We need a low-cost, unpowered H0 van for our train sets: the old two-axle passenger sort, with windows and an open platform with steps at each end. People run long trains of them indoors, pick them up by the sides, and like to get the roof off without tools to put figures in. Being picked up mustn't loosen the roof. Plan on 100,000 a year at a works cost of 4 euros or less. We're a small pressed-metal toy maker. We can't print sheet in the flat, so colour goes on the formed pieces, and the toolroom is stretched, so count your tools.

It runs on our 16.5 mm three-rail track, where both running rails are the same pole. Wheels need 13.8 to 14.1 mm between their backs and flanges no deeper than 1.6 mm. Curves go down to 360 mm radius, S-bends included, and a pushed train mustn't lock its buffers there. For our tunnels and platforms, stay within 125 mm over the buffers, 38 mm wide and 48 mm above the rail. The buffers must line up with our other wagons: 19 mm apart and 13 mm above the rail, give or take half a millimetre. Keep it under 65 g. The engine has 0.4 N to spare for a running train of twenty, and can pull 2 N when it stalls on straight track.

Vans must couple when pushed together, either end to either end. They must come apart over the ramp we already sell, which sits between the rails on straight track and stands 4.4 mm above the rail top. After that I want to push the loose van on into a siding without it coupling again. They only have to couple with each other; the engine will get the same coupler.

---

## What the track and the train ask

Heights here are above the rail top. The drawing counts from the flanges' lowest point, 1.45 mm lower.

- **Rolling:** twenty vans may take 0.4 N, or 0.02 N each.
- **Pull:** 2 N through every piece from coupler to floor, on straight track.
- **Curves:** the couplers must swing far enough for 360 mm arcs and S-bends.
- **Ramp:** whatever hangs down must be lifted by a 4.4 mm ramp, and everything else must pass over it.
- **Hands:** a squeeze on the side walls must not free the roof.

## Choices that set the layout

| Question | Option | Result |
|---|---|---|
| Shell | Zinc casting, 1 mm walls | 84 cm² of wall and roof weighs 56 g; too little of the 65 g is left |
| | Moulded plastic | About 9 g, but outside our trade |
| | **Steel sheet, 0.3 mm** | About 20 g, from our own presses |
| Walls | One wrap-round strip | A 231 mm blank whose last fold closes round the punch |
| | Four flat walls | Two dies, four seams |
| | **Two equal L-shaped halves** | One die, two seams |
| Coupler | Magnets | Ends must attract whichever way a van is turned, and a ramp can't switch them off |
| | Hook and lifting loop | Falls back on the hook after the ramp |
| | **Hook, loop and delay tongue** | The tongue holds a released loop off the hook |
| Bearings | 2 mm axle straight in the frame | 0.38 N for twenty vans |
| | **1.1 mm journals** | 0.21 N for twenty vans |

The bearing figures take 0.54 N of weight, a friction of 0.2 and a 5.75 mm tread radius: 0.54 × 0.2 × 0.55 / 5.75 = 0.010 N a van. The thicker bearing would leave almost nothing for curves.

## One folded frame carries everything

Floor, side beams, steps, axle guards and coupler lugs are one piece of 0.5 mm strip. The guards stand 24.6 mm apart and the axle's shoulders 24.1 mm, which leaves 0.5 mm of end float. Journals of 1.1 mm turn in 1.3 mm holes. The rails share a pole, so metal wheels press straight on a steel axle.

A flat railing closes each platform and includes the buffer beam. The buffers are also its rivets: their tails pass through railing and frame, so no separate fasteners are needed. That serves the 4 euros.

## A coupler that lets go and stays off

The shank swings on a shouldered rivet under the floor, 44.5 mm from the van's middle. With the push plates touching, a 360 mm curve needs atan(44.5/359) + asin(19.1/361.6) = 10.1°. An S-bend whose arcs meet directly needs an estimated 15.0°. Floor lugs stop the shank at 15°, so nothing is left to spare there. Before release the lugs must be set wider.

The pivot sits close behind the buffers for a reason. At full swing a loop raised by 24° comes about 7.4 mm off centre at the buffer faces, and the heads begin at 7.45 mm. Play of 0.15 mm in the loop and 0.1 mm at the pivot can close that gap, so the heads must be made smaller. With the pivot 5 mm further in, the same swing would carry it to about 8.8 mm, into the buffer.

The push plates stand 7.4 mm ahead of the buffers. On a 360 mm curve the nearest buffer edges stay about 11 mm apart.

The loop's tail hangs 1.7 mm above the rail, so the ramp lifts it 2.7 mm. The loop clears the hook after about 0.7 mm. It must then push up the other van's tongue and slip past its tip, at an estimated 2.5 mm. The tongue drops back on its hook, and the loop lands on top of it. The axle passes 0.35 mm above the ramp.

Stresses at 2 N:

- **Hook upright**, 1.2 × 0.5 mm, pulled 1.25 mm above its root: 2.5 / 0.05 = 50 MPa.
- **Shank beside the pivot hole**, 3 mm of metal, with the pull at its lowest, 5.45 mm down: 10.9 / 0.125 = 87 MPa. DC01 yields at 140 MPa or more.
- **Loop's front bar**, 0.6 × 0.4 mm over a 6 mm opening: 3 / 0.024 = 125 MPa, against 355 MPa.
- **Pivot rivet's tail**, 1.5 mm thick, if it took the whole pull 5.9 mm down: 11.8 / 0.331 = 36 MPa. Soft C260 yields at about 75 MPa.

## A roof that snaps on but ignores a squeeze

The roof's curled edges hook under four catches at the corners of the end walls. The lips overlap the catches' rounded tips by 0.34 mm, and the arch springs open that far to pass. The catches lie in the plane of the end walls, so pressing the sides hardly moves them. A flange along the top of each side wall stiffens it.

## Pieces, materials and processes

At 100,000 vans a year, hard tools pay for every piece.

| Piece (per van) | Material | Process | What it asks of the shape |
|---|---|---|---|
| Underframe (1) | S355, 0.5 mm | Progressive die, paint | One thickness, reliefs beside lugs |
| Railing (2) | S355, 0.7 mm | Stamped flat, paint | Bars wider than the strip is thick |
| Body half (2), roof (1) | DC01, 0.3 mm | Progressive die, tin, paint | Beads stop short of corners; tabs stay straight until assembly |
| Shank (2), tongue (2) | DC01, 0.5 and 0.4 mm | Progressive die, blackened | Ears drilled in line |
| Loop (2) | S355, 0.4 mm | Progressive die, blackened | Tail folded under last |
| Buffers (4), hinge pin (2) | C10C steel | Cold headed, blackened | Ends soft enough to rivet or pinch |
| Pivot rivet (2) | Brass C260 | Cold headed | Shoulder longer than the shank is thick |
| Axle (2) | C10C steel | Headed, knurled, nickel plated | Journal at least a quarter of the wire's area |
| Wheel (4) | Zinc | Die cast, bore reamed | Draft; parting on the flange's crest |
| Centring spring (2) | Spring steel, 0.2 mm | Coiled | A hook at each end |

Strip, wire and zinc are bought as stock; no finished parts are bought in.

## Order of assembly

1. Press both wheels on each axle against a 14.0 mm spacer.
2. Rivet the railings to the frame with the buffers.
3. Pin loop and tongue to each shank and pinch the pin's tip flat.
4. Rivet the couplers under the floor and hook in the springs.
5. Join the body halves, seat them on the floor and fold the tabs.
6. Put one journal in its hole and spring the guards apart for the other, at an estimated 23 N.
7. Snap on the roof and bend each coupler to a height gauge.

## Check against the brief

| Target | Verdict |
|---|---|
| 4 euros | Not costed; prices and labour must be added up before tooling. Served by one die for both body halves, the same coupler at both ends, buffers as rivets, and folded tabs |
| 100,000 a year, few tools | Hard tools throughout; repeated pieces share theirs. That makes 7 press dies, 5 sets of heading tools and 1 casting die, to be agreed with the toolroom |
| Colour on formed pieces | Met; one colour a piece |
| Wheel backs, flange depth | Met: 14.0 (13.8 to 14.1 allowed) and 1.45 mm (1.6 allowed) |
| Length, width, height | Met: 112.4 over the buffers, 34.2 over the steps, 42.7 mm; limits 125, 38 and 48 |
| Buffers | Met: 19.2 apart, 12.95 mm up; asked 19 and 13, ± 0.5 |
| Mass | Met: 55 g, under 65 g |
| 360 mm curves and S-bends | Curves met: 10.1° needed, 15° available. S-bends need an estimated 15.0°, with nothing to spare; to be tested with wider-set lugs |
| Buffers don't lock | Met: about 11 mm gap at the least, on the curve and in an S-bend |
| 0.4 N for twenty | Bearings take 0.21 N of it on level straight track; rolling drag and curves to be tested |
| 2 N on straight track | Met: the shank comes nearest its limit, at 87 of 140 MPa |
| Coupling, release, pushing on | Coupling not met where two lips stand level and butt; the rest to be tested |
| Roof off by hand, safe in a squeeze | To be tested |

Weak spots, all still open:

- Two equal loops have no built-in order. If their lips stand within a few hundredths of a millimetre they can butt, and the vans must be pushed together again. Before its dies are released, the coupler must be changed so that level lips couple at the first push too, and tried on such pairs and over the ramp. The drawing doesn't have this change yet: it still shows the coupler whose level lips can butt.
- The delay has only about 0.2 mm of tail lift to spare, so coupler height needs gauging and the tail's heel must be made longer.
- On a 360 mm curve a van tips inward at about 1.4 N: the couplers' inward pull of 0.35 F at 9.25 mm then balances 0.54 N at 8.25 mm. Whether the engine can pull that much in a curve must be asked.
- Loop and shank are left unhardened so that they can be set. Rough handling bends them, and they must be bent back on the gauge. The buyer has yet to say whether train sets can include one.

design.py (build123d, millimetres) builds the pieces and their assembly, and ends with product, the parts list, where each made piece names the folder of its shop programs. Its other words: bodies: what moves as one, the first standing still; joins: how the copies of a body hold; joints: a tree, each at 0 in the pose drawn; stops: copies that meet at the end of a range; rolls: how it runs on the floor; springs: their two ends; order: each copy with the way it comes from, and how far; show: about six seconds of the product at work; set: formed after fitting; along: threaded on before the wire is fixed; yearly: how many are made in a year; spec: the ratings, loads, sizes and flows of such a product; turn: leaves its place by turning.

FILE: design.py
from math import acos, asin, atan2, cos, degrees, hypot, pi, radians, sin, tan

from build123d import *

# Heights (_Z) stand above the flanges' lowest point, lengths (_Y) run from the middle of the coach.
# What belongs to an end is modelled at +y and turned round for the other end.

# Wheelset, to three-rail H0 track (NEM 340), with the 0.1 deeper flange of tinplate stock
BACK_TO_BACK, TREAD_D, FLANGE_D, FLANGE_T, WHEEL_W, CONE = 14, 11.5, 14.4, 1, 3.3, 3
BACK_D, CREST = 12.3, (0.1, 0.6)  # the flange tapers from the flat back to its crest
HUB_D, RIM_D, WEB_T, WEB_DRAFT = 3.8, 9.6, 1.6, 6  # dished face
AXLE_D, JOURNAL_D, AXLE_L, SHOULDER_L, AXLE_EDGE = 2, 1.1, 27, 24.1, 0.15
KNURL_D, KNURL_L, KNURL_LEAD, BORE_LEAD = 2.1, 2.7, 0.3, 0.2  # a straight knurl bites into each hub
AXLE_Z = FLANGE_D / 2
AXLE_Y = 28.5

# Underframe
FRAME_T, FRAME_R, FRAME_W, FLOOR_Z, BEAM_Z = 0.5, 0.5, 26.8, 17.1, 12.2
FRAME_Y, END_FLANGE_X, RELIEF = 51, (3.6, 12.3), 0.6
STEP_L, STEP_STRAP = 10, 2.5
UPPER_STEP, LOWER_STEP, STEP_WINDOW_Z = (16, 12.65), (17.1, 8), 9.6
GUARD_GAP, GUARD_Z, CRANK_Z, CRANK, BEARING_D = 24.6, 4.7, 10.1, 30, 1.3
GUARD_W, GUSSET_W, GUSSET_H = 7, 15, 1.6
UNDER_Z = FLOOR_Z - FRAME_T

# End railing and buffers
RAIL_Z, RAIL_KNEE_Z, RAIL_W, RAIL_TOP_W, RAIL_BAR, RAIL_R = 28.4, 20, 33.8, 27.4, 0.75, 1.3
GATE_W, PANEL_X = 8, 10.5
RIB_X, RIB_Z, RIB = 7.5, 22.8, (0.8, 5.8, 0.35, 0.3)  # width, length and corner of the flat top; height
BUFFER_X, BUFFER_Z, BUFFER_D, DOME_D, DOME_H = 9.6, 14.4, 4.3, 3.8, 0.4
RAIL_T, BUFFER_L, BUFFER_T, STEM_D = 0.7, 4.5, 0.9, 2.4
RIVET_D, RIVET_HOLE, RIVET_HEAD = 1.4, 1.5, (2.2, 0.6)  # riveted tails
BEAM_Y = FRAME_Y + RAIL_T

TIN, TIN_R, FOLD_R, BODY_W, EAVE_Z = 0.3, 0.3, 0.15, 31.6, 40.5
BODY_Y, SEAM_W, SEAM_Y, SILL_Y = 42, 4.5, 39.7, 37
END_WINDOW, END_WINDOW_Z, WINDOW_R, SASH_W, SASH_H = (6.4, 8.8), 33.1, 0.8, 0.5, 0.2
SIDE_WINDOW, SIDE_WINDOW_Z, WINDOWS, WINDOW_PITCH = (8, 8.2), 33.4, 6, 12.4
BEAD_Z, BEAD_W, BEAD_R, BEAD_H = 27.3, 0.5, 0.2, 0.25
END_BEAD_X, END_BEAD_L, SIDE_BEAD_L = 9.3, 8.8, 76  # the bead stops short of the corners
TAB_W, TAB_L, SLOT_W, SLOT_L = 2.4, 1.8, 0.8, 3
SILL_TAB_X, SILL_TAB_Y, END_TAB_X, SEAM_TAB_Z = 10.2, 20, 8, (22, 35)
CANT_W, CANT_SLOPE = 4, 21  # the side wall's top flange
CATCH_X, CATCH_Z, CATCH_LEAD = 16.65, 39.55, 30  # the end wall's corners catch in the roof's curls
CORNER_Z = 39.2  # the corner bends end in a relief under the catches
ROOF_W, ROOF_R, CROWN_Z, CURL_R, CURL = 34, 33, 43.85, 0.5, 155
CROWN_W = 3.6  # a flat along the ridge carries the pips
PIP, PIP_PLAY = (1.4, 3, 0.6, 0.6), 0.2  # an emboss, sized as RIB
PIP_Y = BODY_Y + PIP_PLAY + PIP[1] / 2 + PIP[3]
ARCH_CENTRE = (CROWN_W / 2, CROWN_Z - ROOF_R)
ARCH = degrees(asin(((ROOF_W - CROWN_W) / 2 - TIN - CURL_R) / (ROOF_R - CURL_R)) - TIN / ROOF_R)

# Coupler; _S runs outward from the hinge pin. A hook-and-loop type after NEM 360, sized to mate with its own kind
STRIP, STRIP_R, LOOP_T, HEAD_Z, HEAD_W, PLATE_Z, PLATE_R = 0.5, 0.3, 0.4, 10.5, 8.2, 6.8, 1
PIVOT_Y, CRANK_Y, FACE_S, SWING = 44.5, 47.4, 12, 15  # the pivot lies so near the buffers that a raised loop swings clear of them
PIVOT_D, PIVOT_HOLE, PIVOT_HEAD, PIVOT_PLAY = 2.5, 2.7, (4.4, 0.8), 0.2
PIVOT_TAIL_D, PIVOT_TAIL_HOLE, PIVOT_TAIL = 1.5, 1.6, (2.3, 0.6)
PIN_Z, PIN_D, PIN_HOLE, PIN_HEAD = 8.1, 1, 1.1, (1.8, 0.3)
PIN_PLAY, PINCH_W, PINCH_T, PINCH_L = 0.2, 1.6, 0.45, 0.8
EAR_W, EAR_S, EAR_Z, EAR_R, SLOT = 5.7, 2.9, 8.9, 1.4, 2.4
HOOK_W = 1.2
HOOK_S, HOOK_Z, NOSE_Z, NOSE_SLOPE = 8.8, 12.5, 10.3, 55
LOOP_W, TAIL_W, LOOP_GAP, HEEL_W, LOOP_POSE = 10, 8, 6, 3, 24
CHEEK_R = 1.35  # the cheeks reach a little low, to leave metal round their holes
BOW_CORNER, BOW_R, BOW_LIP, LIP_FLAT = (1.8, 1.7), 3.5, 0.4, 3
SLACK, BOW_BAR, BOW_RISE, BOW_INNER_R, FLARE_S, LOOP_LIFT = 1, 0.6, 40, 2.1, (7.5, 11.5), 45
CHEEK_S, TAIL_S, TAIL_SLOPE, TAIL_OPEN, TAIL_L, HEEL_L = 2.2, -7, 28, 9.1, 13.3, 0.8
TONGUE_W, TONGUE_POSE = 1.9, 14
TONGUE_L, TONGUE_SLOPE, EYE, EYE_D, EYE_W, SLOT_S = 13.2, 18, 275, 1.2, 4.3, -2.6
KNEE, ARM_L, ARM_SLOPE, STOP_ARM, STOP_W, STOP_Z, STOP_WINDOW = 3.3, 8, 21, 7, 2.5, 14, 4.7  # the shank's inner arm and its stops
LUG_W, LUG_BACK, LUG_NOSE, LUG_WINDOW = 1.8, 2.2, 0.8, 12.1  # the spring's lugs
SPRING_D, SPRING_WIRE, SPRING_L, SPRING_HOLE = 2.4, 0.2, 13, 0.6
SPRING_SLOPE = 15  # the spring's line aims at the pivot, so that it seats the shank flat on the rivet's head
LOOP_Z = HEAD_Z - PIN_Z + LOOP_T / 2
BOW_S = 2 * FACE_S - HOOK_S + SLACK  # with the push plates touching, the bow drops behind the other hook
CHEEK_X = TAIL_W / 2 + 1.5 * LOOP_T
SHANK_Z = UNDER_Z - PIVOT_PLAY - STRIP / 2
LUG_EYE = (SPRING_HOLE - SPRING_WIRE) / 2
STOP_X = LUG_W / 2 / cos(radians(SWING)) + STOP_ARM * tan(radians(SWING))
# The tongue rests on the hook's crest and reaches to the push plate, so that the upper loop gets under it too.
# The buffer beam's lower edge stops tongue and loop before they tip over
CREST_R = STRIP_R + STRIP
TONGUE_TOP = (HOOK_Z - PIN_Z - CREST_R) * cos(radians(TONGUE_SLOPE)) - (HOOK_S + CREST_R) * sin(radians(TONGUE_SLOPE)) + CREST_R + LOOP_T
BEAM_EDGE = ((LOOP_Z + LOOP_T / 2 - (BEAM_Z - PIN_Z) * cos(radians(LOOP_LIFT))) / sin(radians(LOOP_LIFT)), BEAM_Z - PIN_Z)
HINGE_Y = BEAM_Y + BEAM_EDGE[0]
TONGUE_LIFT = degrees(atan2(*BEAM_EDGE) + acos(TONGUE_TOP / hypot(*BEAM_EDGE))) - TONGUE_SLOPE


def step(point, length, angle):
    """The point that lies length further on, at that angle."""
    return point[0] + length * cos(radians(angle)), point[1] + length * sin(radians(angle))


def section(t, r, *points):
    """Bent strip, t thick about the line through points, with inside radius r."""
    with BuildSketch() as strip:
        with BuildLine():
            start, *corners, end = map(Vector, points)
            for corner, onward in zip(corners, [*corners[1:], end]):
                into, out = (corner - start).normalized(), (onward - corner).normalized()
                reach = (r + t / 2) * tan(radians(into.get_angle(out)) / 2)
                if (corner - start).length > reach + 0.001:
                    Line(start, corner - into * reach)
                TangentArc(corner - into * reach, start := corner + out * reach, tangent=into)
            Line(start, end)
        trace(line_width=t)
    return strip.sketch


def bow(t, centre, r, start, angle):
    """An arc of strip, t thick outside radius r."""
    with BuildSketch() as strip:
        with BuildLine():
            CenterArc(centre, r + t / 2, start, angle)
        trace(line_width=t)
    return strip.sketch


def hem(t, r, start, heading, length, turn, leg):
    """Strip that runs straight for length, bends by turn and ends in a leg."""
    reach = (r + t / 2) * tan(radians(abs(turn)) / 2)
    corner = step(start, length + reach, heading)
    return section(t, r, start, corner, step(corner, reach + leg, heading + turn))


def pad(w, l, r, h):
    """One face of an emboss: a flat top w x l, with walls at 45 degrees."""
    with BuildPart() as form:
        with BuildSketch():
            RectangleRounded(w + 2 * h, l + 2 * h, r + h)
        extrude(amount=h, taper=45)
    return form.part


def across(y):
    """The x-z plane at y; it extrudes toward -y."""
    return Plane.XZ.offset(-y)


def on_arm(length):
    """The y and z of a point on the shank's inner arm, that far from the knee."""
    return step((PIVOT_Y - KNEE, SHANK_Z), -length, ARM_SLOPE)


def on_spring(length):
    """The y and z of a point on the spring's line, that far from the arm's eye."""
    return step(on_arm(ARM_L), -length, SPRING_SLOPE)


def spring_hole(at, slope):
    """The hole that the spring hooks into, square to a strip of that slope."""
    return Location((0, *at), (slope, 0, 0)) * Cylinder(SPRING_HOLE / 2, 2 * STRIP, mode=Mode.PRIVATE)


def make_underframe():
    """Floor with side beams, steps and axle guards; the guards spring apart to take the wheelsets."""
    t, r = FRAME_T, FRAME_R
    x, z, end, bearing = (FRAME_W - t) / 2, FLOOR_Z - t / 2, FRAME_Y - t - r, (GUARD_GAP + t) / 2
    knee = CRANK_Z - (x - bearing) / tan(radians(CRANK))
    with BuildPart() as guard:
        with BuildSketch(Plane.XZ):
            add(section(t, r, (x, BEAM_Z), (x, CRANK_Z), (bearing, knee), (bearing, GUARD_Z)))
        extrude(amount=GUARD_W / 2, both=True)
        fillet(guard.edges().filter_by(Axis.X).group_by(Axis.Z)[0], 2)
        with Locations(Location((bearing, 0, AXLE_Z), (0, 90, 0))):
            Cylinder(BEARING_D / 2, t, mode=Mode.SUBTRACT)
        with BuildSketch(Plane.YZ.offset(x)):
            Polygon((GUSSET_W / 2, BEAM_Z), (-GUSSET_W / 2, BEAM_Z), (-GUARD_W / 2, BEAM_Z - GUSSET_H), (GUARD_W / 2, BEAM_Z - GUSSET_H), align=None)
        extrude(amount=t / 2, both=True)
    with BuildPart() as frame:
        with BuildSketch(across(end)):
            add(section(t, r, (0, z), (x, z), (x, BEAM_Z)))
        extrude(amount=end)
        with Locations((0, AXLE_Y)):
            add(guard.part)
        # Steps: the upper tread is cut out of the lower one's hanger
        with BuildSketch(across(end)):
            add(section(t, r, (x, BEAM_Z), (x, LOWER_STEP[1]), LOWER_STEP))
        extrude(amount=STEP_L)
        root = UPPER_STEP[1] + t / 2 + r + RELIEF
        with BuildSketch(across(end - STEP_STRAP)):
            with Locations((x, (root + STEP_WINDOW_Z) / 2)):
                Rectangle(t, root - STEP_WINDOW_Z)
        extrude(amount=STEP_L - 2 * STEP_STRAP, mode=Mode.SUBTRACT)
        with BuildSketch(across(end - STEP_STRAP - RELIEF)):
            add(section(t, r, (x, root), (x, UPPER_STEP[1]), UPPER_STEP))
        extrude(amount=STEP_L - 2 * (STEP_STRAP + RELIEF))
        for tip in LOWER_STEP[0], UPPER_STEP[0]:
            fillet(frame.edges().filter_by(Axis.Z).filter_by_position(Axis.X, tip - 0.01, tip + 0.01), 0.5)
        # End flange that the buffer rivets the railing to
        with BuildSketch(Plane.YZ.offset(END_FLANGE_X[0])):
            add(section(t, r, (end - 1, z), (FRAME_Y - t / 2, z), (FRAME_Y - t / 2, BEAM_Z)))
        extrude(amount=END_FLANGE_X[1] - END_FLANGE_X[0])
        with BuildSketch(across(FRAME_Y)):
            with Locations((BUFFER_X, BUFFER_Z)):
                Circle(RIVET_HOLE / 2)
        extrude(amount=t, mode=Mode.SUBTRACT)
        # Slots for the body's tabs, the pivot's hole, and the windows that the lugs are cut from
        stop_y, lug = PIVOT_Y - STOP_ARM + t / 2, on_spring(SPRING_L + LUG_BACK)
        lug_y = lug[0] - (z - lug[1]) * tan(radians(SPRING_SLOPE))
        stop_root, lug_root = stop_y + t / 2 + r + RELIEF, lug_y - t / 2 - r - RELIEF
        with BuildSketch(Plane.XY.offset(UNDER_Z)):
            with Locations((SILL_TAB_X, SILL_TAB_Y)):
                Rectangle(SLOT_W, SLOT_L)
            with Locations((END_TAB_X, BODY_Y - TIN / 2)):
                Rectangle(SLOT_L, SLOT_W)
            with Locations((0, PIVOT_Y)):
                Circle(PIVOT_TAIL_HOLE / 2)
            with Locations((STOP_X + STOP_W / 2, stop_root)):
                Rectangle(STOP_W + 2 * RELIEF, STOP_WINDOW, align=(Align.CENTER, Align.MAX))
            with Locations((0, lug_root)):
                Rectangle(LUG_W + 2 * RELIEF, LUG_WINDOW, align=(Align.CENTER, Align.MIN))
        extrude(amount=t, mode=Mode.SUBTRACT)
        with BuildSketch(Plane.YZ.offset(STOP_X)):
            add(section(t, r, (stop_root, z), (stop_y, z), (stop_y, STOP_Z)))
        extrude(amount=STOP_W)
        mirror(about=Plane.YZ)
        with BuildSketch(Plane.YZ):
            add(section(t, r, (lug_root, z), (lug_y, z), lug, on_spring(SPRING_L - LUG_NOSE)))
        extrude(amount=LUG_W / 2, both=True)
        add(spring_hole(on_spring(SPRING_L + LUG_EYE), SPRING_SLOPE), mode=Mode.SUBTRACT)
        mirror(about=Plane.XZ)
    return frame.part.clean()


def make_railing():
    """Buffer beam, ribbed panels and handrails in one plate; its outer face is at y = RAIL_T."""
    sill = UNDER_Z + RAIL_BAR
    with BuildSketch() as handrail:
        half = [(RAIL_W / 2, UNDER_Z), (RAIL_W / 2, RAIL_KNEE_Z), (RAIL_TOP_W / 2, RAIL_Z)]
        Polygon(*half, *[(-x, z) for x, z in reversed(half)], align=None)
        fillet(handrail.vertices(), RAIL_R)
    with BuildSketch() as openings:
        offset(handrail.sketch, -RAIL_BAR)
        with Locations(*[(side * (PANEL_X + GATE_W / 2) / 2, sill) for side in (-1, 1)]):
            Rectangle(PANEL_X - GATE_W / 2, RAIL_Z, align=(Align.CENTER, Align.MIN), mode=Mode.SUBTRACT)
        fillet(openings.vertices().filter_by_position(Axis.X, -PANEL_X - 0.1, PANEL_X + 0.1), 0.4)
    with BuildPart() as railing:
        with BuildSketch(across(RAIL_T)) as plate:
            add(handrail.sketch)
            with Locations((0, BEAM_Z)):
                Rectangle(FRAME_W, UNDER_Z - BEAM_Z, align=(Align.CENTER, Align.MIN))
            fillet(plate.vertices().filter_by(lambda v: abs(v.X) < FRAME_W / 2 + 0.1 and v.Y < sill), 0.3)
            add(openings.sketch, mode=Mode.SUBTRACT)
            with Locations((-BUFFER_X, BUFFER_Z), (BUFFER_X, BUFFER_Z)):
                Circle(RIVET_HOLE / 2, mode=Mode.SUBTRACT)
        extrude(amount=RAIL_T)
        for y, mode in (RAIL_T, Mode.ADD), (0, Mode.SUBTRACT):
            with Locations(*[Location((side * RIB_X, y, RIB_Z), (-90, 0, 0)) for side in (-1, 1)]):
                add(pad(*RIB), mode=mode)
    return railing.part


def make_buffer(dome, riveted=True):
    """Stands on z = 0; the tail passes through beam and end flange."""
    grip, neck = RAIL_T + FRAME_T, BUFFER_L - BUFFER_T
    with BuildPart() as buffer:
        with BuildSketch(Plane.XZ) as half:
            with BuildLine():
                Polyline((0, BUFFER_L), (0, 0), (STEM_D / 2, 0), (STEM_D / 2, neck), (BUFFER_D / 2, neck),
                         (BUFFER_D / 2, BUFFER_L - dome), (DOME_D / 2, BUFFER_L - dome))
                if dome:
                    TangentArc((0, BUFFER_L), (DOME_D / 2, BUFFER_L - dome), tangent=(1, 0))
                else:
                    Line((0, BUFFER_L), (DOME_D / 2, BUFFER_L))
            make_face()
            fillet(half.vertices().filter_by(lambda v: v.X > 0 and abs(v.Y - neck) < 0.01 or v.X > DOME_D / 2 + 0.1), 0.2)
        revolve(axis=Axis.Z)
        add(rivet_tail(RIVET_D, grip, RIVET_HEAD, riveted), rotation=(180, 0, 0))
    return buffer.part


def rivet_tail(d, grip, head, riveted):
    """A shank from z = 0 through the grip, with its head upset, or still straight."""
    with BuildPart() as shank:
        Cylinder(d / 2, grip, align=(Align.CENTER, Align.CENTER, Align.MIN))
        with Locations((0, 0, grip)):
            across_head, high = head if riveted else (d, head[1] * (head[0] / d) ** 2)
            Cylinder(across_head / 2, high, align=(Align.CENTER, Align.CENTER, Align.MIN))
    return shank.part


def make_flat_buffer(riveted=True):
    return make_buffer(0, riveted)


def make_domed_buffer(riveted=True):
    return make_buffer(DOME_H, riveted)


def make_body_half(folded=True):
    """One side wall and one end wall; the tabs are folded once the halves stand on the floor."""
    t, bend = TIN, FOLD_R + TIN / 2
    x, y, sill, under = (BODY_W - t) / 2, BODY_Y - t / 2, FLOOR_Z + t / 2, UNDER_Z - t / 2
    foot, corner = FLOOR_Z + t + TIN_R, BODY_W / 2 - t - TIN_R

    def tab(points, heading, turn):
        """A tab through points; past the last it is folded by turn, or still runs straight on."""
        if folded:
            return section(t, FOLD_R, *points, step(points[-1], TAB_L, heading + turn))
        return section(t, FOLD_R, *points[:-1], step(points[-1], TAB_L - (2 - pi / 2) * bend, heading))

    with BuildPart() as body:
        with BuildSketch(Plane.XY.offset(foot)):
            add(section(t, TIN_R, (-x, -SEAM_Y + bend), (-x, y), (x - t, y), (x - t, BODY_Y - SEAM_W)))
        extrude(amount=CORNER_Z - foot)
        with BuildSketch(across(BODY_Y)) as wall:
            with Locations((0, FLOOR_Z)):
                Rectangle(CROWN_W, CROWN_Z - FLOOR_Z, align=(Align.CENTER, Align.MIN))
            with Locations(ARCH_CENTRE, (-CROWN_W / 2, ARCH_CENTRE[1])):
                Circle(ROOF_R)
            lead = step((CATCH_X, CATCH_Z), 2 * (CROWN_Z - CATCH_Z), 90 + CATCH_LEAD)
            Polygon((-corner, FLOOR_Z), (corner - t, FLOOR_Z), (corner - t, CATCH_Z), (CATCH_X, CATCH_Z), lead,
                    (-lead[0], lead[1]), (-CATCH_X, CATCH_Z), (-corner, CATCH_Z), align=None, mode=Mode.INTERSECT)
            fillet(wall.vertices().filter_by(lambda v: abs(v.X) > CATCH_X - 0.01), t / 2)
        extrude(amount=t)
        # The sill, and the flange under the roof that stiffens the side wall against a grip
        with BuildSketch(Plane.XZ):
            add(section(t, TIN_R, (-x, foot + 1), (-x, sill), (-SILL_TAB_X - 1, sill)))
            add(section(t, TIN_R, (-x, CORNER_Z), (-x, EAVE_Z), step((-x, EAVE_Z), CANT_W, CANT_SLOPE)))
        extrude(amount=SILL_Y, both=True)
        # Tabs through the floor and through the other half's seam flange
        with BuildSketch(across(-SILL_TAB_Y), across(SILL_TAB_Y)):
            add(tab([(-SILL_TAB_X - 1, sill), (-SILL_TAB_X, sill), (-SILL_TAB_X, under)], -90, -90))
        extrude(amount=TAB_W / 2, both=True)
        with BuildSketch(Plane.YZ.offset(-END_TAB_X), Plane.YZ.offset(END_TAB_X)):
            add(tab([(y, FLOOR_Z), (y, under)], -90, -90))
        extrude(amount=TAB_W / 2, both=True)
        with BuildSketch(*[Plane.XY.offset(z) for z in SEAM_TAB_Z]):
            add(tab([(-x, -SEAM_Y + 1), (-x, -SEAM_Y), (-x + 2 * t, -SEAM_Y)], 0, 90))
        extrude(amount=TAB_W / 2, both=True)
        with Locations(*[(x - t, SEAM_Y, z) for z in SEAM_TAB_Z]):
            Box(t, SLOT_W, SLOT_L, mode=Mode.SUBTRACT)
        # Waist bead, and windows with raised frames
        end, side = Plane((0, BODY_Y, 0), (-1, 0, 0), (0, 1, 0)), Plane((-BODY_W / 2, 0, 0), (0, -1, 0), (-1, 0, 0))
        windows = [([end * Pos(0, END_WINDOW_Z)], END_WINDOW),
                   ([side * Pos((k - (WINDOWS - 1) / 2) * WINDOW_PITCH, SIDE_WINDOW_Z) for k in range(WINDOWS)], SIDE_WINDOW)]
        beads = [([end * Pos(u, BEAD_Z) for u in (-END_BEAD_X, END_BEAD_X)], END_BEAD_L), ([side * Pos(0, BEAD_Z)], SIDE_BEAD_L)]
        forms = [(places, pad(l, BEAD_W, BEAD_R, BEAD_H)) for places, l in beads]
        forms += [(places, pad(w + 2 * SASH_W, h + 2 * SASH_W, WINDOW_R + SASH_W, SASH_H)) for places, (w, h) in windows]
        for depth, mode in (0, Mode.ADD), (-t, Mode.SUBTRACT):
            add([at * Pos(0, 0, depth) * form for places, form in forms for at in places], mode=mode)
        for places, size in windows:
            with BuildSketch(*places):
                RectangleRounded(*size, WINDOW_R)
            extrude(amount=t, both=True, mode=Mode.SUBTRACT)
    return body.part

def make_roof():
    """An arch that springs open over the end walls' catches; two pips outside the end walls keep it from sliding."""
    eave = step(ARCH_CENTRE, ROOF_R + TIN / 2, 90 - ARCH)
    curl = step(eave, TIN, -ARCH)
    with BuildPart() as roof:
        with BuildSketch(Plane.XZ):
            with Locations((0, CROWN_Z)):
                Rectangle(CROWN_W / 2, TIN, align=Align.MIN)
            add(bow(TIN, ARCH_CENTRE, ROOF_R, 90, -ARCH))
            add(section(TIN, CURL_R, eave, curl))
            add(bow(TIN, step(curl, CURL_R + TIN / 2, -90 - ARCH), CURL_R, 90 - ARCH, -CURL))
        extrude(amount=FRAME_Y, both=True)
        mirror(about=Plane.YZ)
        for z, mode in (CROWN_Z, Mode.ADD), (CROWN_Z + TIN, Mode.SUBTRACT):
            with Locations(*[Location((0, side * PIP_Y, z), (180, 0, 0)) for side in (-1, 1)]):
                add(pad(*PIP), mode=mode)
    return roof.part

def make_wheel(bore=AXLE_D):
    """Coned tread, flange and dished face; the back lies on z = 0."""
    cone, draft = tan(radians(CONE)) * (WHEEL_W - FLANGE_T) / 2, tan(radians(WEB_DRAFT)) * (WHEEL_W - WEB_T)
    with BuildPart() as wheel:
        with BuildSketch(Plane.XZ) as half:
            Polygon((bore / 2, 0), (BACK_D / 2, 0), *[(FLANGE_D / 2, z) for z in CREST], (TREAD_D / 2 + cone, FLANGE_T),
                    (TREAD_D / 2 - cone, WHEEL_W), (RIM_D / 2, WHEEL_W), (RIM_D / 2 - draft, WEB_T), (HUB_D / 2 + draft, WEB_T),
                    (HUB_D / 2, WHEEL_W), (bore / 2, WHEEL_W), align=None)
            fillet(half.vertices().filter_by(lambda v: CREST[1] < v.Y < WHEEL_W), 0.4)
            fillet(half.vertices().filter_by(lambda v: v.X > FLANGE_D / 2 - 0.01 or v.X > bore and v.Y > WHEEL_W - 0.01), 0.25)
        revolve(axis=Axis.Z)
        if bore:
            chamfer(wheel.edges().group_by(Axis.Z)[0].sort_by(SortBy.LENGTH)[0], BORE_LEAD)
    return wheel.part


def make_axle(knurled=True):
    """The shoulders limit end float between the guards."""
    with BuildPart() as axle:
        Cylinder(AXLE_D / 2, SHOULDER_L)
        chamfer(axle.edges().filter_by(GeomType.CIRCLE), AXLE_EDGE)
        Cylinder(JOURNAL_D / 2, AXLE_L)
        fillet(axle.edges().filter_by(lambda e: abs(e.center().Z) > AXLE_L / 2 - 0.01), 0.25)
        if knurled:  # the teeth are drawn as a band that runs out at both ends
            with BuildSketch(Plane.XZ):
                with Locations(*[(AXLE_D / 2, side * (BACK_TO_BACK + WHEEL_W) / 2) for side in (-1, 1)]):
                    high, half = (KNURL_D - AXLE_D) / 2, KNURL_L / 2
                    Polygon((0, -half), (high, KNURL_LEAD - half), (high, half - KNURL_LEAD), (0, half), align=None)
            revolve(axis=Axis.Z)
    return axle.part


def make_shank(drilled=True):
    """Drawbar with head, hook and push plate. The spring pulls its inner arm back and down, which centres it and seats it on the rivet's head."""
    t, r = STRIP, STRIP_R
    z, neck, face, hook = HEAD_Z - t / 2, EAR_W / 2 - t - r, HINGE_Y + FACE_S, HINGE_Y + HOOK_S + t / 2
    root = hook + t / 2 + r + RELIEF / 2
    with BuildPart() as shank:
        with BuildSketch(Plane.YZ):
            add(section(t, r, on_arm(ARM_L + LUG_NOSE), on_arm(0), (CRANK_Y, SHANK_Z), (CRANK_Y, z), (hook, z)))
            add(section(t, PLATE_R, (hook, z), (face - t / 2, z), (face - t / 2, PLATE_Z)))
        extrude(amount=HEAD_W / 2)
        fillet(shank.edges().filter_by(Axis.Y).group_by(Axis.Z)[0].sort_by(Axis.X)[-1], 0.5)
        with BuildSketch():
            Rectangle(LUG_W, PIVOT_Y, align=(Align.CENTER, Align.MIN))
            for width, start, stop in (EAR_W, PIVOT_Y, HINGE_Y - EAR_S - RELIEF), (2 * neck, PIVOT_Y, face), (HEAD_W, HINGE_Y + EAR_S + RELIEF, face):
                with Locations((0, (start + stop) / 2)):
                    Rectangle(width, stop - start)
            with Locations((0, PIVOT_Y)):
                Circle(EAR_W / 2)
                Circle(PIVOT_HOLE / 2, mode=Mode.SUBTRACT)
            with Locations((0, root)):
                Rectangle(SLOT, root - HINGE_Y - SLOT_S, align=(Align.CENTER, Align.MAX), mode=Mode.SUBTRACT)
        extrude(amount=FLOOR_Z, mode=Mode.INTERSECT)
        add(spring_hole(on_arm(ARM_L - LUG_EYE), ARM_SLOPE), mode=Mode.SUBTRACT)
        # Hook: an upright back and a sloping nose, raised from the slot that the tongue also passes through
        crest = HOOK_Z - t / 2
        brow = (hook + t + (r + t / 2) * (1 + tan(radians(NOSE_SLOPE) / 2)), crest)
        with BuildSketch(Plane.YZ):
            add(section(t, r, (root, z), (hook, z), (hook, crest), brow, step(brow, (crest - NOSE_Z) / sin(radians(NOSE_SLOPE)), -NOSE_SLOPE)))
        extrude(amount=HOOK_W / 2)
        # Ears: their flanges stiffen the neck beside the slot
        with BuildSketch(across(HINGE_Y)):
            add(section(t, r, (neck - RELIEF, z), ((EAR_W - t) / 2, z), ((EAR_W - t) / 2, EAR_Z)))
        extrude(amount=EAR_S, both=True)
        with BuildSketch(Plane.YZ.offset(EAR_W / 2 - t)) as ear:
            with Locations((HINGE_Y, EAR_Z)):
                Rectangle(2 * EAR_R, EAR_Z - PIN_Z + EAR_R, align=(Align.CENTER, Align.MAX))
            fillet(ear.vertices().group_by(Axis.Y)[0], 1.2)
        extrude(amount=t)
        mirror(about=Plane.YZ)
        if drilled:
            with Locations(Location((0, HINGE_Y, PIN_Z), (0, 90, 0))):
                Cylinder(PIN_HOLE / 2, HEAD_W, mode=Mode.SUBTRACT)
    return shank.part


def make_loop():
    """The loop at rest, with its uncoupling tail; the hinge is the x axis."""
    t, r, z = LOOP_T, LOOP_T, LOOP_Z
    bar, lip_x, fold = BOW_S + BOW_BAR, LOOP_W / 2 - BOW_CORNER[0], (TAIL_S, LOOP_Z)
    plate, reach = step(fold, TAIL_OPEN, -TAIL_SLOPE), (r + t / 2) * tan(radians(BOW_RISE) / 2)
    lip = step((bar + reach, z), reach + 0.05, BOW_RISE)
    with BuildPart() as loop:
        # The legs stay narrow until they are past the buffers. The opening's round end centres the other hook, and lifts over the other lip
        with BuildSketch(Plane.XY.offset(z)) as ring:
            Polygon((0, 0), (TAIL_W / 2, 0), (TAIL_W / 2, FLARE_S[0]), (LOOP_W / 2, FLARE_S[1]), (LOOP_W / 2, bar - BOW_CORNER[1]), (lip_x, bar), (0, bar), align=None)
            fillet(ring.vertices().filter_by(lambda v: 0 < v.Y < BOW_S), BOW_R)
            RectangleRounded(LOOP_GAP, 2 * BOW_S, BOW_INNER_R, mode=Mode.SUBTRACT)
        extrude(amount=t / 2, both=True)
        with BuildSketch(Plane.YZ.offset(LOOP_GAP / 2)):
            add(section(t, r, (0, z), fold, plate))
        extrude(amount=(TAIL_W - LOOP_GAP) / 2)
        # The tail plate ends in a narrow heel, well ahead of the hinge, so that a ramp lifts it from either side
        with BuildSketch(Plane.YZ):
            add(section(t, r, plate, step(fold, TAIL_L, -TAIL_SLOPE)))
        extrude(amount=TAIL_W / 2)
        with BuildSketch(Plane.YZ):
            add(hem(t, r, plate, -TAIL_SLOPE, TAIL_L - TAIL_OPEN, TAIL_SLOPE - 90, HEEL_L))
        extrude(amount=HEEL_W / 2)
        fillet(loop.edges().filter_by(Axis.Y).group_by(Axis.Z)[0].sort_by(Axis.X)[-1], 0.5)
        with BuildSketch(across(CHEEK_S)):
            add(section(t, r, (LOOP_GAP / 2, z), (CHEEK_X, z), (CHEEK_X, -CHEEK_R)))
        extrude(amount=CHEEK_S + CHEEK_R)
        fillet(loop.edges().filter_by(Axis.X).filter_by(lambda e: e.center().X > TAIL_W / 2 and e.center().Z < 0), CHEEK_R)
        with Locations(Location((CHEEK_X, 0, 0), (0, 90, 0))):
            Cylinder(PIN_HOLE / 2, t, mode=Mode.SUBTRACT)
        # The bow's front is turned up, so that it meets the other loop with a corner, and rides over the other hook
        with BuildSketch(Plane.YZ):
            add(section(t, r, (bar, z), (bar + reach, z), lip))
        extrude(amount=lip_x)
        with BuildSketch(Location((0, *lip), (BOW_RISE, 0, 0))):
            with BuildLine():
                Polyline((lip_x, 0), (0, 0), (0, BOW_LIP), (LIP_FLAT / 2, BOW_LIP))
                TangentArc((LIP_FLAT / 2, BOW_LIP), (lip_x, 0), tangent=(1, 0))
            make_face()
        extrude(amount=t / 2, both=True)
        mirror(about=Plane.YZ)
    return loop.part


def make_tongue():
    """The delay tongue at rest on the hook; the hinge is the x axis."""
    t, back = LOOP_T, -(EYE_D + LOOP_T) / 2
    knee = (back, (TONGUE_TOP - t / 2) / cos(radians(TONGUE_SLOPE)) + back * tan(radians(TONGUE_SLOPE)))
    with BuildPart() as tongue:
        with BuildSketch(Plane.YZ):
            add(section(t, EYE_D / 2, (back, 0), knee, step(knee, TONGUE_L, TONGUE_SLOPE)))
        extrude(amount=TONGUE_W / 2, both=True)
        # The eye is wider than the blade, so that the tongue doesn't rock
        with BuildSketch(Plane.YZ):
            add(section(t, t, (back, t), (back, 0)))
            add(bow(t, (0, 0), EYE_D / 2, 180, EYE))
        extrude(amount=EYE_W / 2, both=True)
        fillet([e for e in tongue.edges() if e.center().Y > TONGUE_L * 0.8 and abs(e.length - t) < 0.01], 0.3)
    return tongue.part


def make_hinge_pin(pinched=True):
    """The head bears on z = 0. Jaws pinch the tip flat from the sides, clear of the cheek, so that neither shank nor loop is loaded."""
    grip, foot = 2 * CHEEK_X + LOOP_T + PIN_PLAY, (Align.CENTER, Align.CENTER, Align.MIN)
    with BuildPart() as pin:
        Cylinder(PIN_HEAD[0] / 2, PIN_HEAD[1], align=(Align.CENTER, Align.CENTER, Align.MAX))
        fillet(pin.edges().sort_by(Axis.Z)[0], 0.2)
        Cylinder(PIN_D / 2, grip + PINCH_L * (not pinched), align=foot)
        if pinched:
            with BuildSketch(Plane.XY.offset(grip)):
                SlotOverall(PINCH_W, PINCH_T)
            extrude(amount=PINCH_L)
        else:
            chamfer(pin.edges().sort_by(Axis.Z)[-1], 0.25)
    return pin.part


def make_pivot_rivet(riveted=True):
    """The shoulder bears on z = 0, under the floor."""
    with BuildPart() as rivet:
        Cylinder(PIVOT_D / 2, STRIP + PIVOT_PLAY, align=(Align.CENTER, Align.CENTER, Align.MAX))
        with Locations((0, 0, -STRIP - PIVOT_PLAY)):
            Cylinder(PIVOT_HEAD[0] / 2, PIVOT_HEAD[1], align=(Align.CENTER, Align.CENTER, Align.MAX))
        fillet(rivet.edges().sort_by(Axis.Z)[0], 0.4)
        add(rivet_tail(PIVOT_TAIL_D, FRAME_T, PIVOT_TAIL, riveted))
    return rivet.part


def make_spring():
    """Tension spring, hooked into the shank's arm and a lug of the floor"""
    with BuildPart() as spring:
        with BuildSketch():
            Circle(SPRING_D / 2)
            Circle(SPRING_D / 2 - SPRING_WIRE, mode=Mode.SUBTRACT)
        extrude(amount=SPRING_L)
    return spring.part


NEAR, FAR = ENDS = Rot(0, 0, 180), Rot(0, 0, 0)
HINGE = Pos(0, HINGE_Y, PIN_Z)

if __name__ == "__main__":
    railing, flat_buffer, domed_buffer, body_half = make_railing(), make_flat_buffer(), make_domed_buffer(), make_body_half()
    axle, wheel, shank, loop, tongue = make_axle(), make_wheel(), make_shank(), make_loop(), make_tongue()
    hinge_pin, pivot_rivet, spring = make_hinge_pin(), make_pivot_rivet(), make_spring()
    assembly = Compound(children=[
        Location() * make_underframe(),  # Underframe-1
        *[end * Pos(0, FRAME_Y, 0) * railing for end in ENDS],  # Railing
        *[end * Location((BUFFER_X, BEAM_Y, BUFFER_Z), (-90, 0, 0)) * flat_buffer for end in ENDS],  # Flat buffer
        *[end * Location((-BUFFER_X, BEAM_Y, BUFFER_Z), (-90, 0, 0)) * domed_buffer for end in ENDS],  # Domed buffer
        *[end * body_half for end in ENDS],  # Body half
        Location() * make_roof(),  # Roof-1
        *[end * Location((0, AXLE_Y, AXLE_Z), (0, 90, 0)) * axle for end in ENDS],  # Axle
        *[end * Location((side * BACK_TO_BACK / 2, AXLE_Y, AXLE_Z), (0, side * 90, 0)) * wheel for end in ENDS for side in (-1, 1)],  # Wheel
        *[end * shank for end in ENDS],  # Coupler shank
        NEAR * HINGE * Rot(LOOP_POSE, 0, 0) * loop,  # Coupler loop-1
        FAR * HINGE * loop,  # Coupler loop-2
        NEAR * HINGE * Rot(TONGUE_POSE, 0, 0) * tongue,  # Delay tongue-1
        FAR * HINGE * tongue,  # Delay tongue-2
        *[end * HINGE * Location((-CHEEK_X - LOOP_T / 2, 0, 0), (0, 90, 0)) * hinge_pin for end in ENDS],  # Hinge pin
        *[end * Pos(0, PIVOT_Y, UNDER_Z) * pivot_rivet for end in ENDS],  # Pivot rivet
        *[end * Location((0, *on_spring(SPRING_L)), (SPRING_SLOPE - 90, 0, 90)) * spring for end in ENDS],  # Centring spring
    ])

BLACK, DC01, C10C = "blackened steel", "steel DC01", "cold-heading steel C10C"
HALF_HARD = "structural steel S355"
UP, DOWN = [0, 0, 1], [0, 0, -1]
LOOP_IN, TONGUE_IN = 40, 58  # the lifts at which the loop is passed over the shank, and the tongue up through its slot
bodies, joins, joints, stops, springs, order = {"frame": ["Underframe-1"]}, [], [], [], [], [{"put": ["Underframe-1"]}]
for n, end, way, raised in (1, "near", -1, True), (2, "far", 1, False):
    shank, loop, tongue, pin = f"Coupler shank-{n}", f"Coupler loop-{n}", f"Delay tongue-{n}", f"Hinge pin-{n}"
    wheels, buffers = [f"Wheel-{2 * n - 1}", f"Wheel-{2 * n}"], [f"Flat buffer-{n}", f"Domed buffer-{n}"]
    hinge, axis, out = [0, way * HINGE_Y, PIN_Z], [way, 0, 0], [0, way, 0]
    loop_rest, tongue_rest = -LOOP_POSE * raised, -TONGUE_POSE * raised
    anchor, eye = ([0, way * y, z] for y, z in (on_spring(SPRING_L), on_arm(ARM_L)))
    bodies |= {f"{end} wheelset": [f"Axle-{n}", *wheels], f"{end} coupler": [shank], f"{end} loop": [loop, pin], f"{end} tongue": [tongue]}
    joins += [[wheel, f"Axle-{n}", "press"] for wheel in wheels]
    joins += [[copy, "Underframe-1", "stake"] for copy in (*buffers, f"Pivot rivet-{n}")]  # the buffers clamp the railing
    joins += [[f"Body half-{n}", "Underframe-1", "stake"]]  # tabs that are folded over, not upset
    joins += [[pin, loop, "stake"], ["Roof-1", f"Body half-{n}", "snap"]]
    joins += [[f"Axle-{n}", "Underframe-1", "snap"]]  # the guards spring back over the journals, which then turn freely
    joints += [
        {"name": f"{end} wheelset", "type": "hinge", "on": "frame", "moves": f"{end} wheelset", "at": [0, way * AXLE_Y, AXLE_Z], "axis": [1, 0, 0]},
        {"name": f"{end} swing", "type": "hinge", "on": "frame", "moves": f"{end} coupler", "at": [0, way * PIVOT_Y, SHANK_Z], "axis": UP, "range": [-SWING, SWING]},
        # The track's ramp or the other coupler lifts loop and tongue, and their weight brings them back
        {"name": f"{end} loop", "type": "hinge", "on": f"{end} coupler", "moves": f"{end} loop", "at": hinge, "axis": axis,
         "range": [loop_rest, loop_rest + LOOP_LIFT], "holds_by": "load", "posed": raised},
        {"name": f"{end} tongue", "type": "hinge", "on": f"{end} coupler", "moves": f"{end} tongue", "at": hinge, "axis": axis,
         "range": [tongue_rest, tongue_rest + TONGUE_LIFT], "holds_by": "load", "posed": raised}]
    stops += [{"joint": f"{end} swing", "at": at, "between": [shank, "Underframe-1"]} for at in (-SWING, SWING)]
    for joint, copy, rest, lift in ("loop", loop, loop_rest, LOOP_LIFT), ("tongue", tongue, tongue_rest, TONGUE_LIFT):
        stops += [{"joint": f"{end} {joint}", "at": at, "between": [copy, other]} for at, other in ((rest, shank), (rest + lift, f"Railing-{n}"))]
    springs += [{"copy": f"Centring spring-{n}", "from": ["frame", anchor], "to": [f"{end} coupler", eye]}]
    order += [
        {"put": [f"Railing-{n}"], "from": out, "travel": 10},
        {"put": buffers, "from": out, "travel": 10},
        {"group": f"{end} coupler", "steps": [
            {"put": [shank]},
            {"put": [loop], "turn": {"at": hinge, "axis": axis, "angle": loop_rest + LOOP_IN}, "path": [[0, 0, -2.4], [0, -way * 9, 0], [0, 0, 2.6], [0, -way * 30, 0]]},
            {"put": [tongue], "turn": {"at": hinge, "axis": axis, "angle": tongue_rest + TONGUE_IN}, "path": [[0, -way * 5, -20]]},
            {"put": [pin], "from": [-way, 0, 0], "travel": 15}]},
        {"put": [f"@{end} coupler"], "from": DOWN, "travel": 25},
        {"put": [f"Pivot rivet-{n}"], "from": DOWN, "travel": 20},
        {"put": [f"Centring spring-{n}"], "from": DOWN, "travel": 20},  # it is hooked in at one end and stretched to the other
        {"group": f"{end} wheelset", "steps": [  # both wheels are pressed on at one stroke, against a spacer that sets the back-to-back
            {"put": [f"Axle-{n}"]},
            {"put": wheels[:1], "from": [-way, 0, 0], "travel": 10},
            {"put": wheels[1:], "from": axis, "travel": 10}]}]

product = {
    "name": "Tinplate H0 coach with open platforms",
    "yearly": 100000,
    "pieces": {
        "Underframe": {"folder": "underframe", "material": HALF_HARD, "finish": "#1c1d21 paint"},
        "Railing": {"folder": "railing", "material": HALF_HARD, "finish": "#1c1d21 paint"},
        "Flat buffer": {"folder": "flat_buffer", "material": C10C, "finish": BLACK, "set": True},
        "Domed buffer": {"folder": "domed_buffer", "material": C10C, "finish": BLACK, "set": True},
        "Body half": {"folder": "body_half", "material": DC01, "finish": "#2c3a20 paint", "set": True},
        "Roof": {"folder": "roof", "material": DC01, "finish": "#77797a paint"},
        "Axle": {"folder": "axle", "material": C10C, "finish": "nickel"},
        "Wheel": {"folder": "wheel", "material": "zinc", "finish": "dark grey zinc"},
        "Coupler shank": {"folder": "coupler_shank", "material": DC01, "finish": BLACK},
        "Coupler loop": {"folder": "coupler_loop", "material": HALF_HARD, "finish": BLACK},
        "Delay tongue": {"folder": "delay_tongue", "material": DC01, "finish": BLACK},
        "Hinge pin": {"folder": "hinge_pin", "material": C10C, "finish": BLACK, "set": True},
        "Pivot rivet": {"folder": "pivot_rivet", "material": "brass C260", "finish": "brass", "set": True},
        "Centring spring": {"folder": "centring_spring", "material": "spring steel", "finish": "steel"},
    },
    "bodies": bodies,
    "joins": joins + [["Body half-1", "Body half-2", "stake"]],  # the seams' tabs are folded over too
    "joints": joints,
    "stops": stops,
    "springs": springs,
    "rolls": {"along": [0, -1, 0], "wheels": [["near wheelset", "Wheel-1"], ["far wheelset", "Wheel-3"]]},
    "order": order + [
        {"group": "body", "steps": [{"put": ["Body half-1"]}, {"put": ["Body half-2"], "from": [-1, 0, 0], "travel": 40}]},
        {"put": ["@body"], "from": UP, "travel": 20},
        {"put": ["@near wheelset"], "from": DOWN, "travel": 15},  # one journal goes into its hole, and the guards spring apart for the other
        {"put": ["@far wheelset"], "from": DOWN, "travel": 15},
        # One eave is hooked under its catches, and the other pressed home
        {"put": ["Roof-1"], "turn": {"at": [CATCH_X - TIN, 0, CATCH_Z + TIN / 2], "axis": [0, 1, 0], "angle": 6}, "path": [[0.6, 0, 0], [0, 0, 15]]},
    ],
    "show": [
        {"move": {"near tongue": -TONGUE_POSE, "near loop": -LOOP_POSE}, "seconds": 0.7},
        {"move": {"roll": 60}, "seconds": 1.6},
        {"move": {"near swing": SWING, "far swing": -SWING}, "seconds": 0.5},
        {"move": {"near swing": -SWING, "far swing": SWING}, "seconds": 0.8},
        {"move": {"near swing": 0, "far swing": 0}, "seconds": 0.5},
        {"move": {"near loop": 0, "near tongue": 0, "far loop": LOOP_POSE}, "seconds": 0.7},
        {"move": {"roll": 0, "far loop": 0}, "seconds": 1.4},
    ],
    # A locomotive stalls at 2 N; a running train of twenty coaches pulls with 0.4 N
    "spec": {"size": [None, None, CROWN_Z + TIN], "grams": 55, "loads": [
        {"on": "Coupler shank-2", "newtons": 2, "way": [0, 1, 0], "at": [0, HINGE_Y + HOOK_S, HEAD_Z + 2 * STRIP]}]},
}
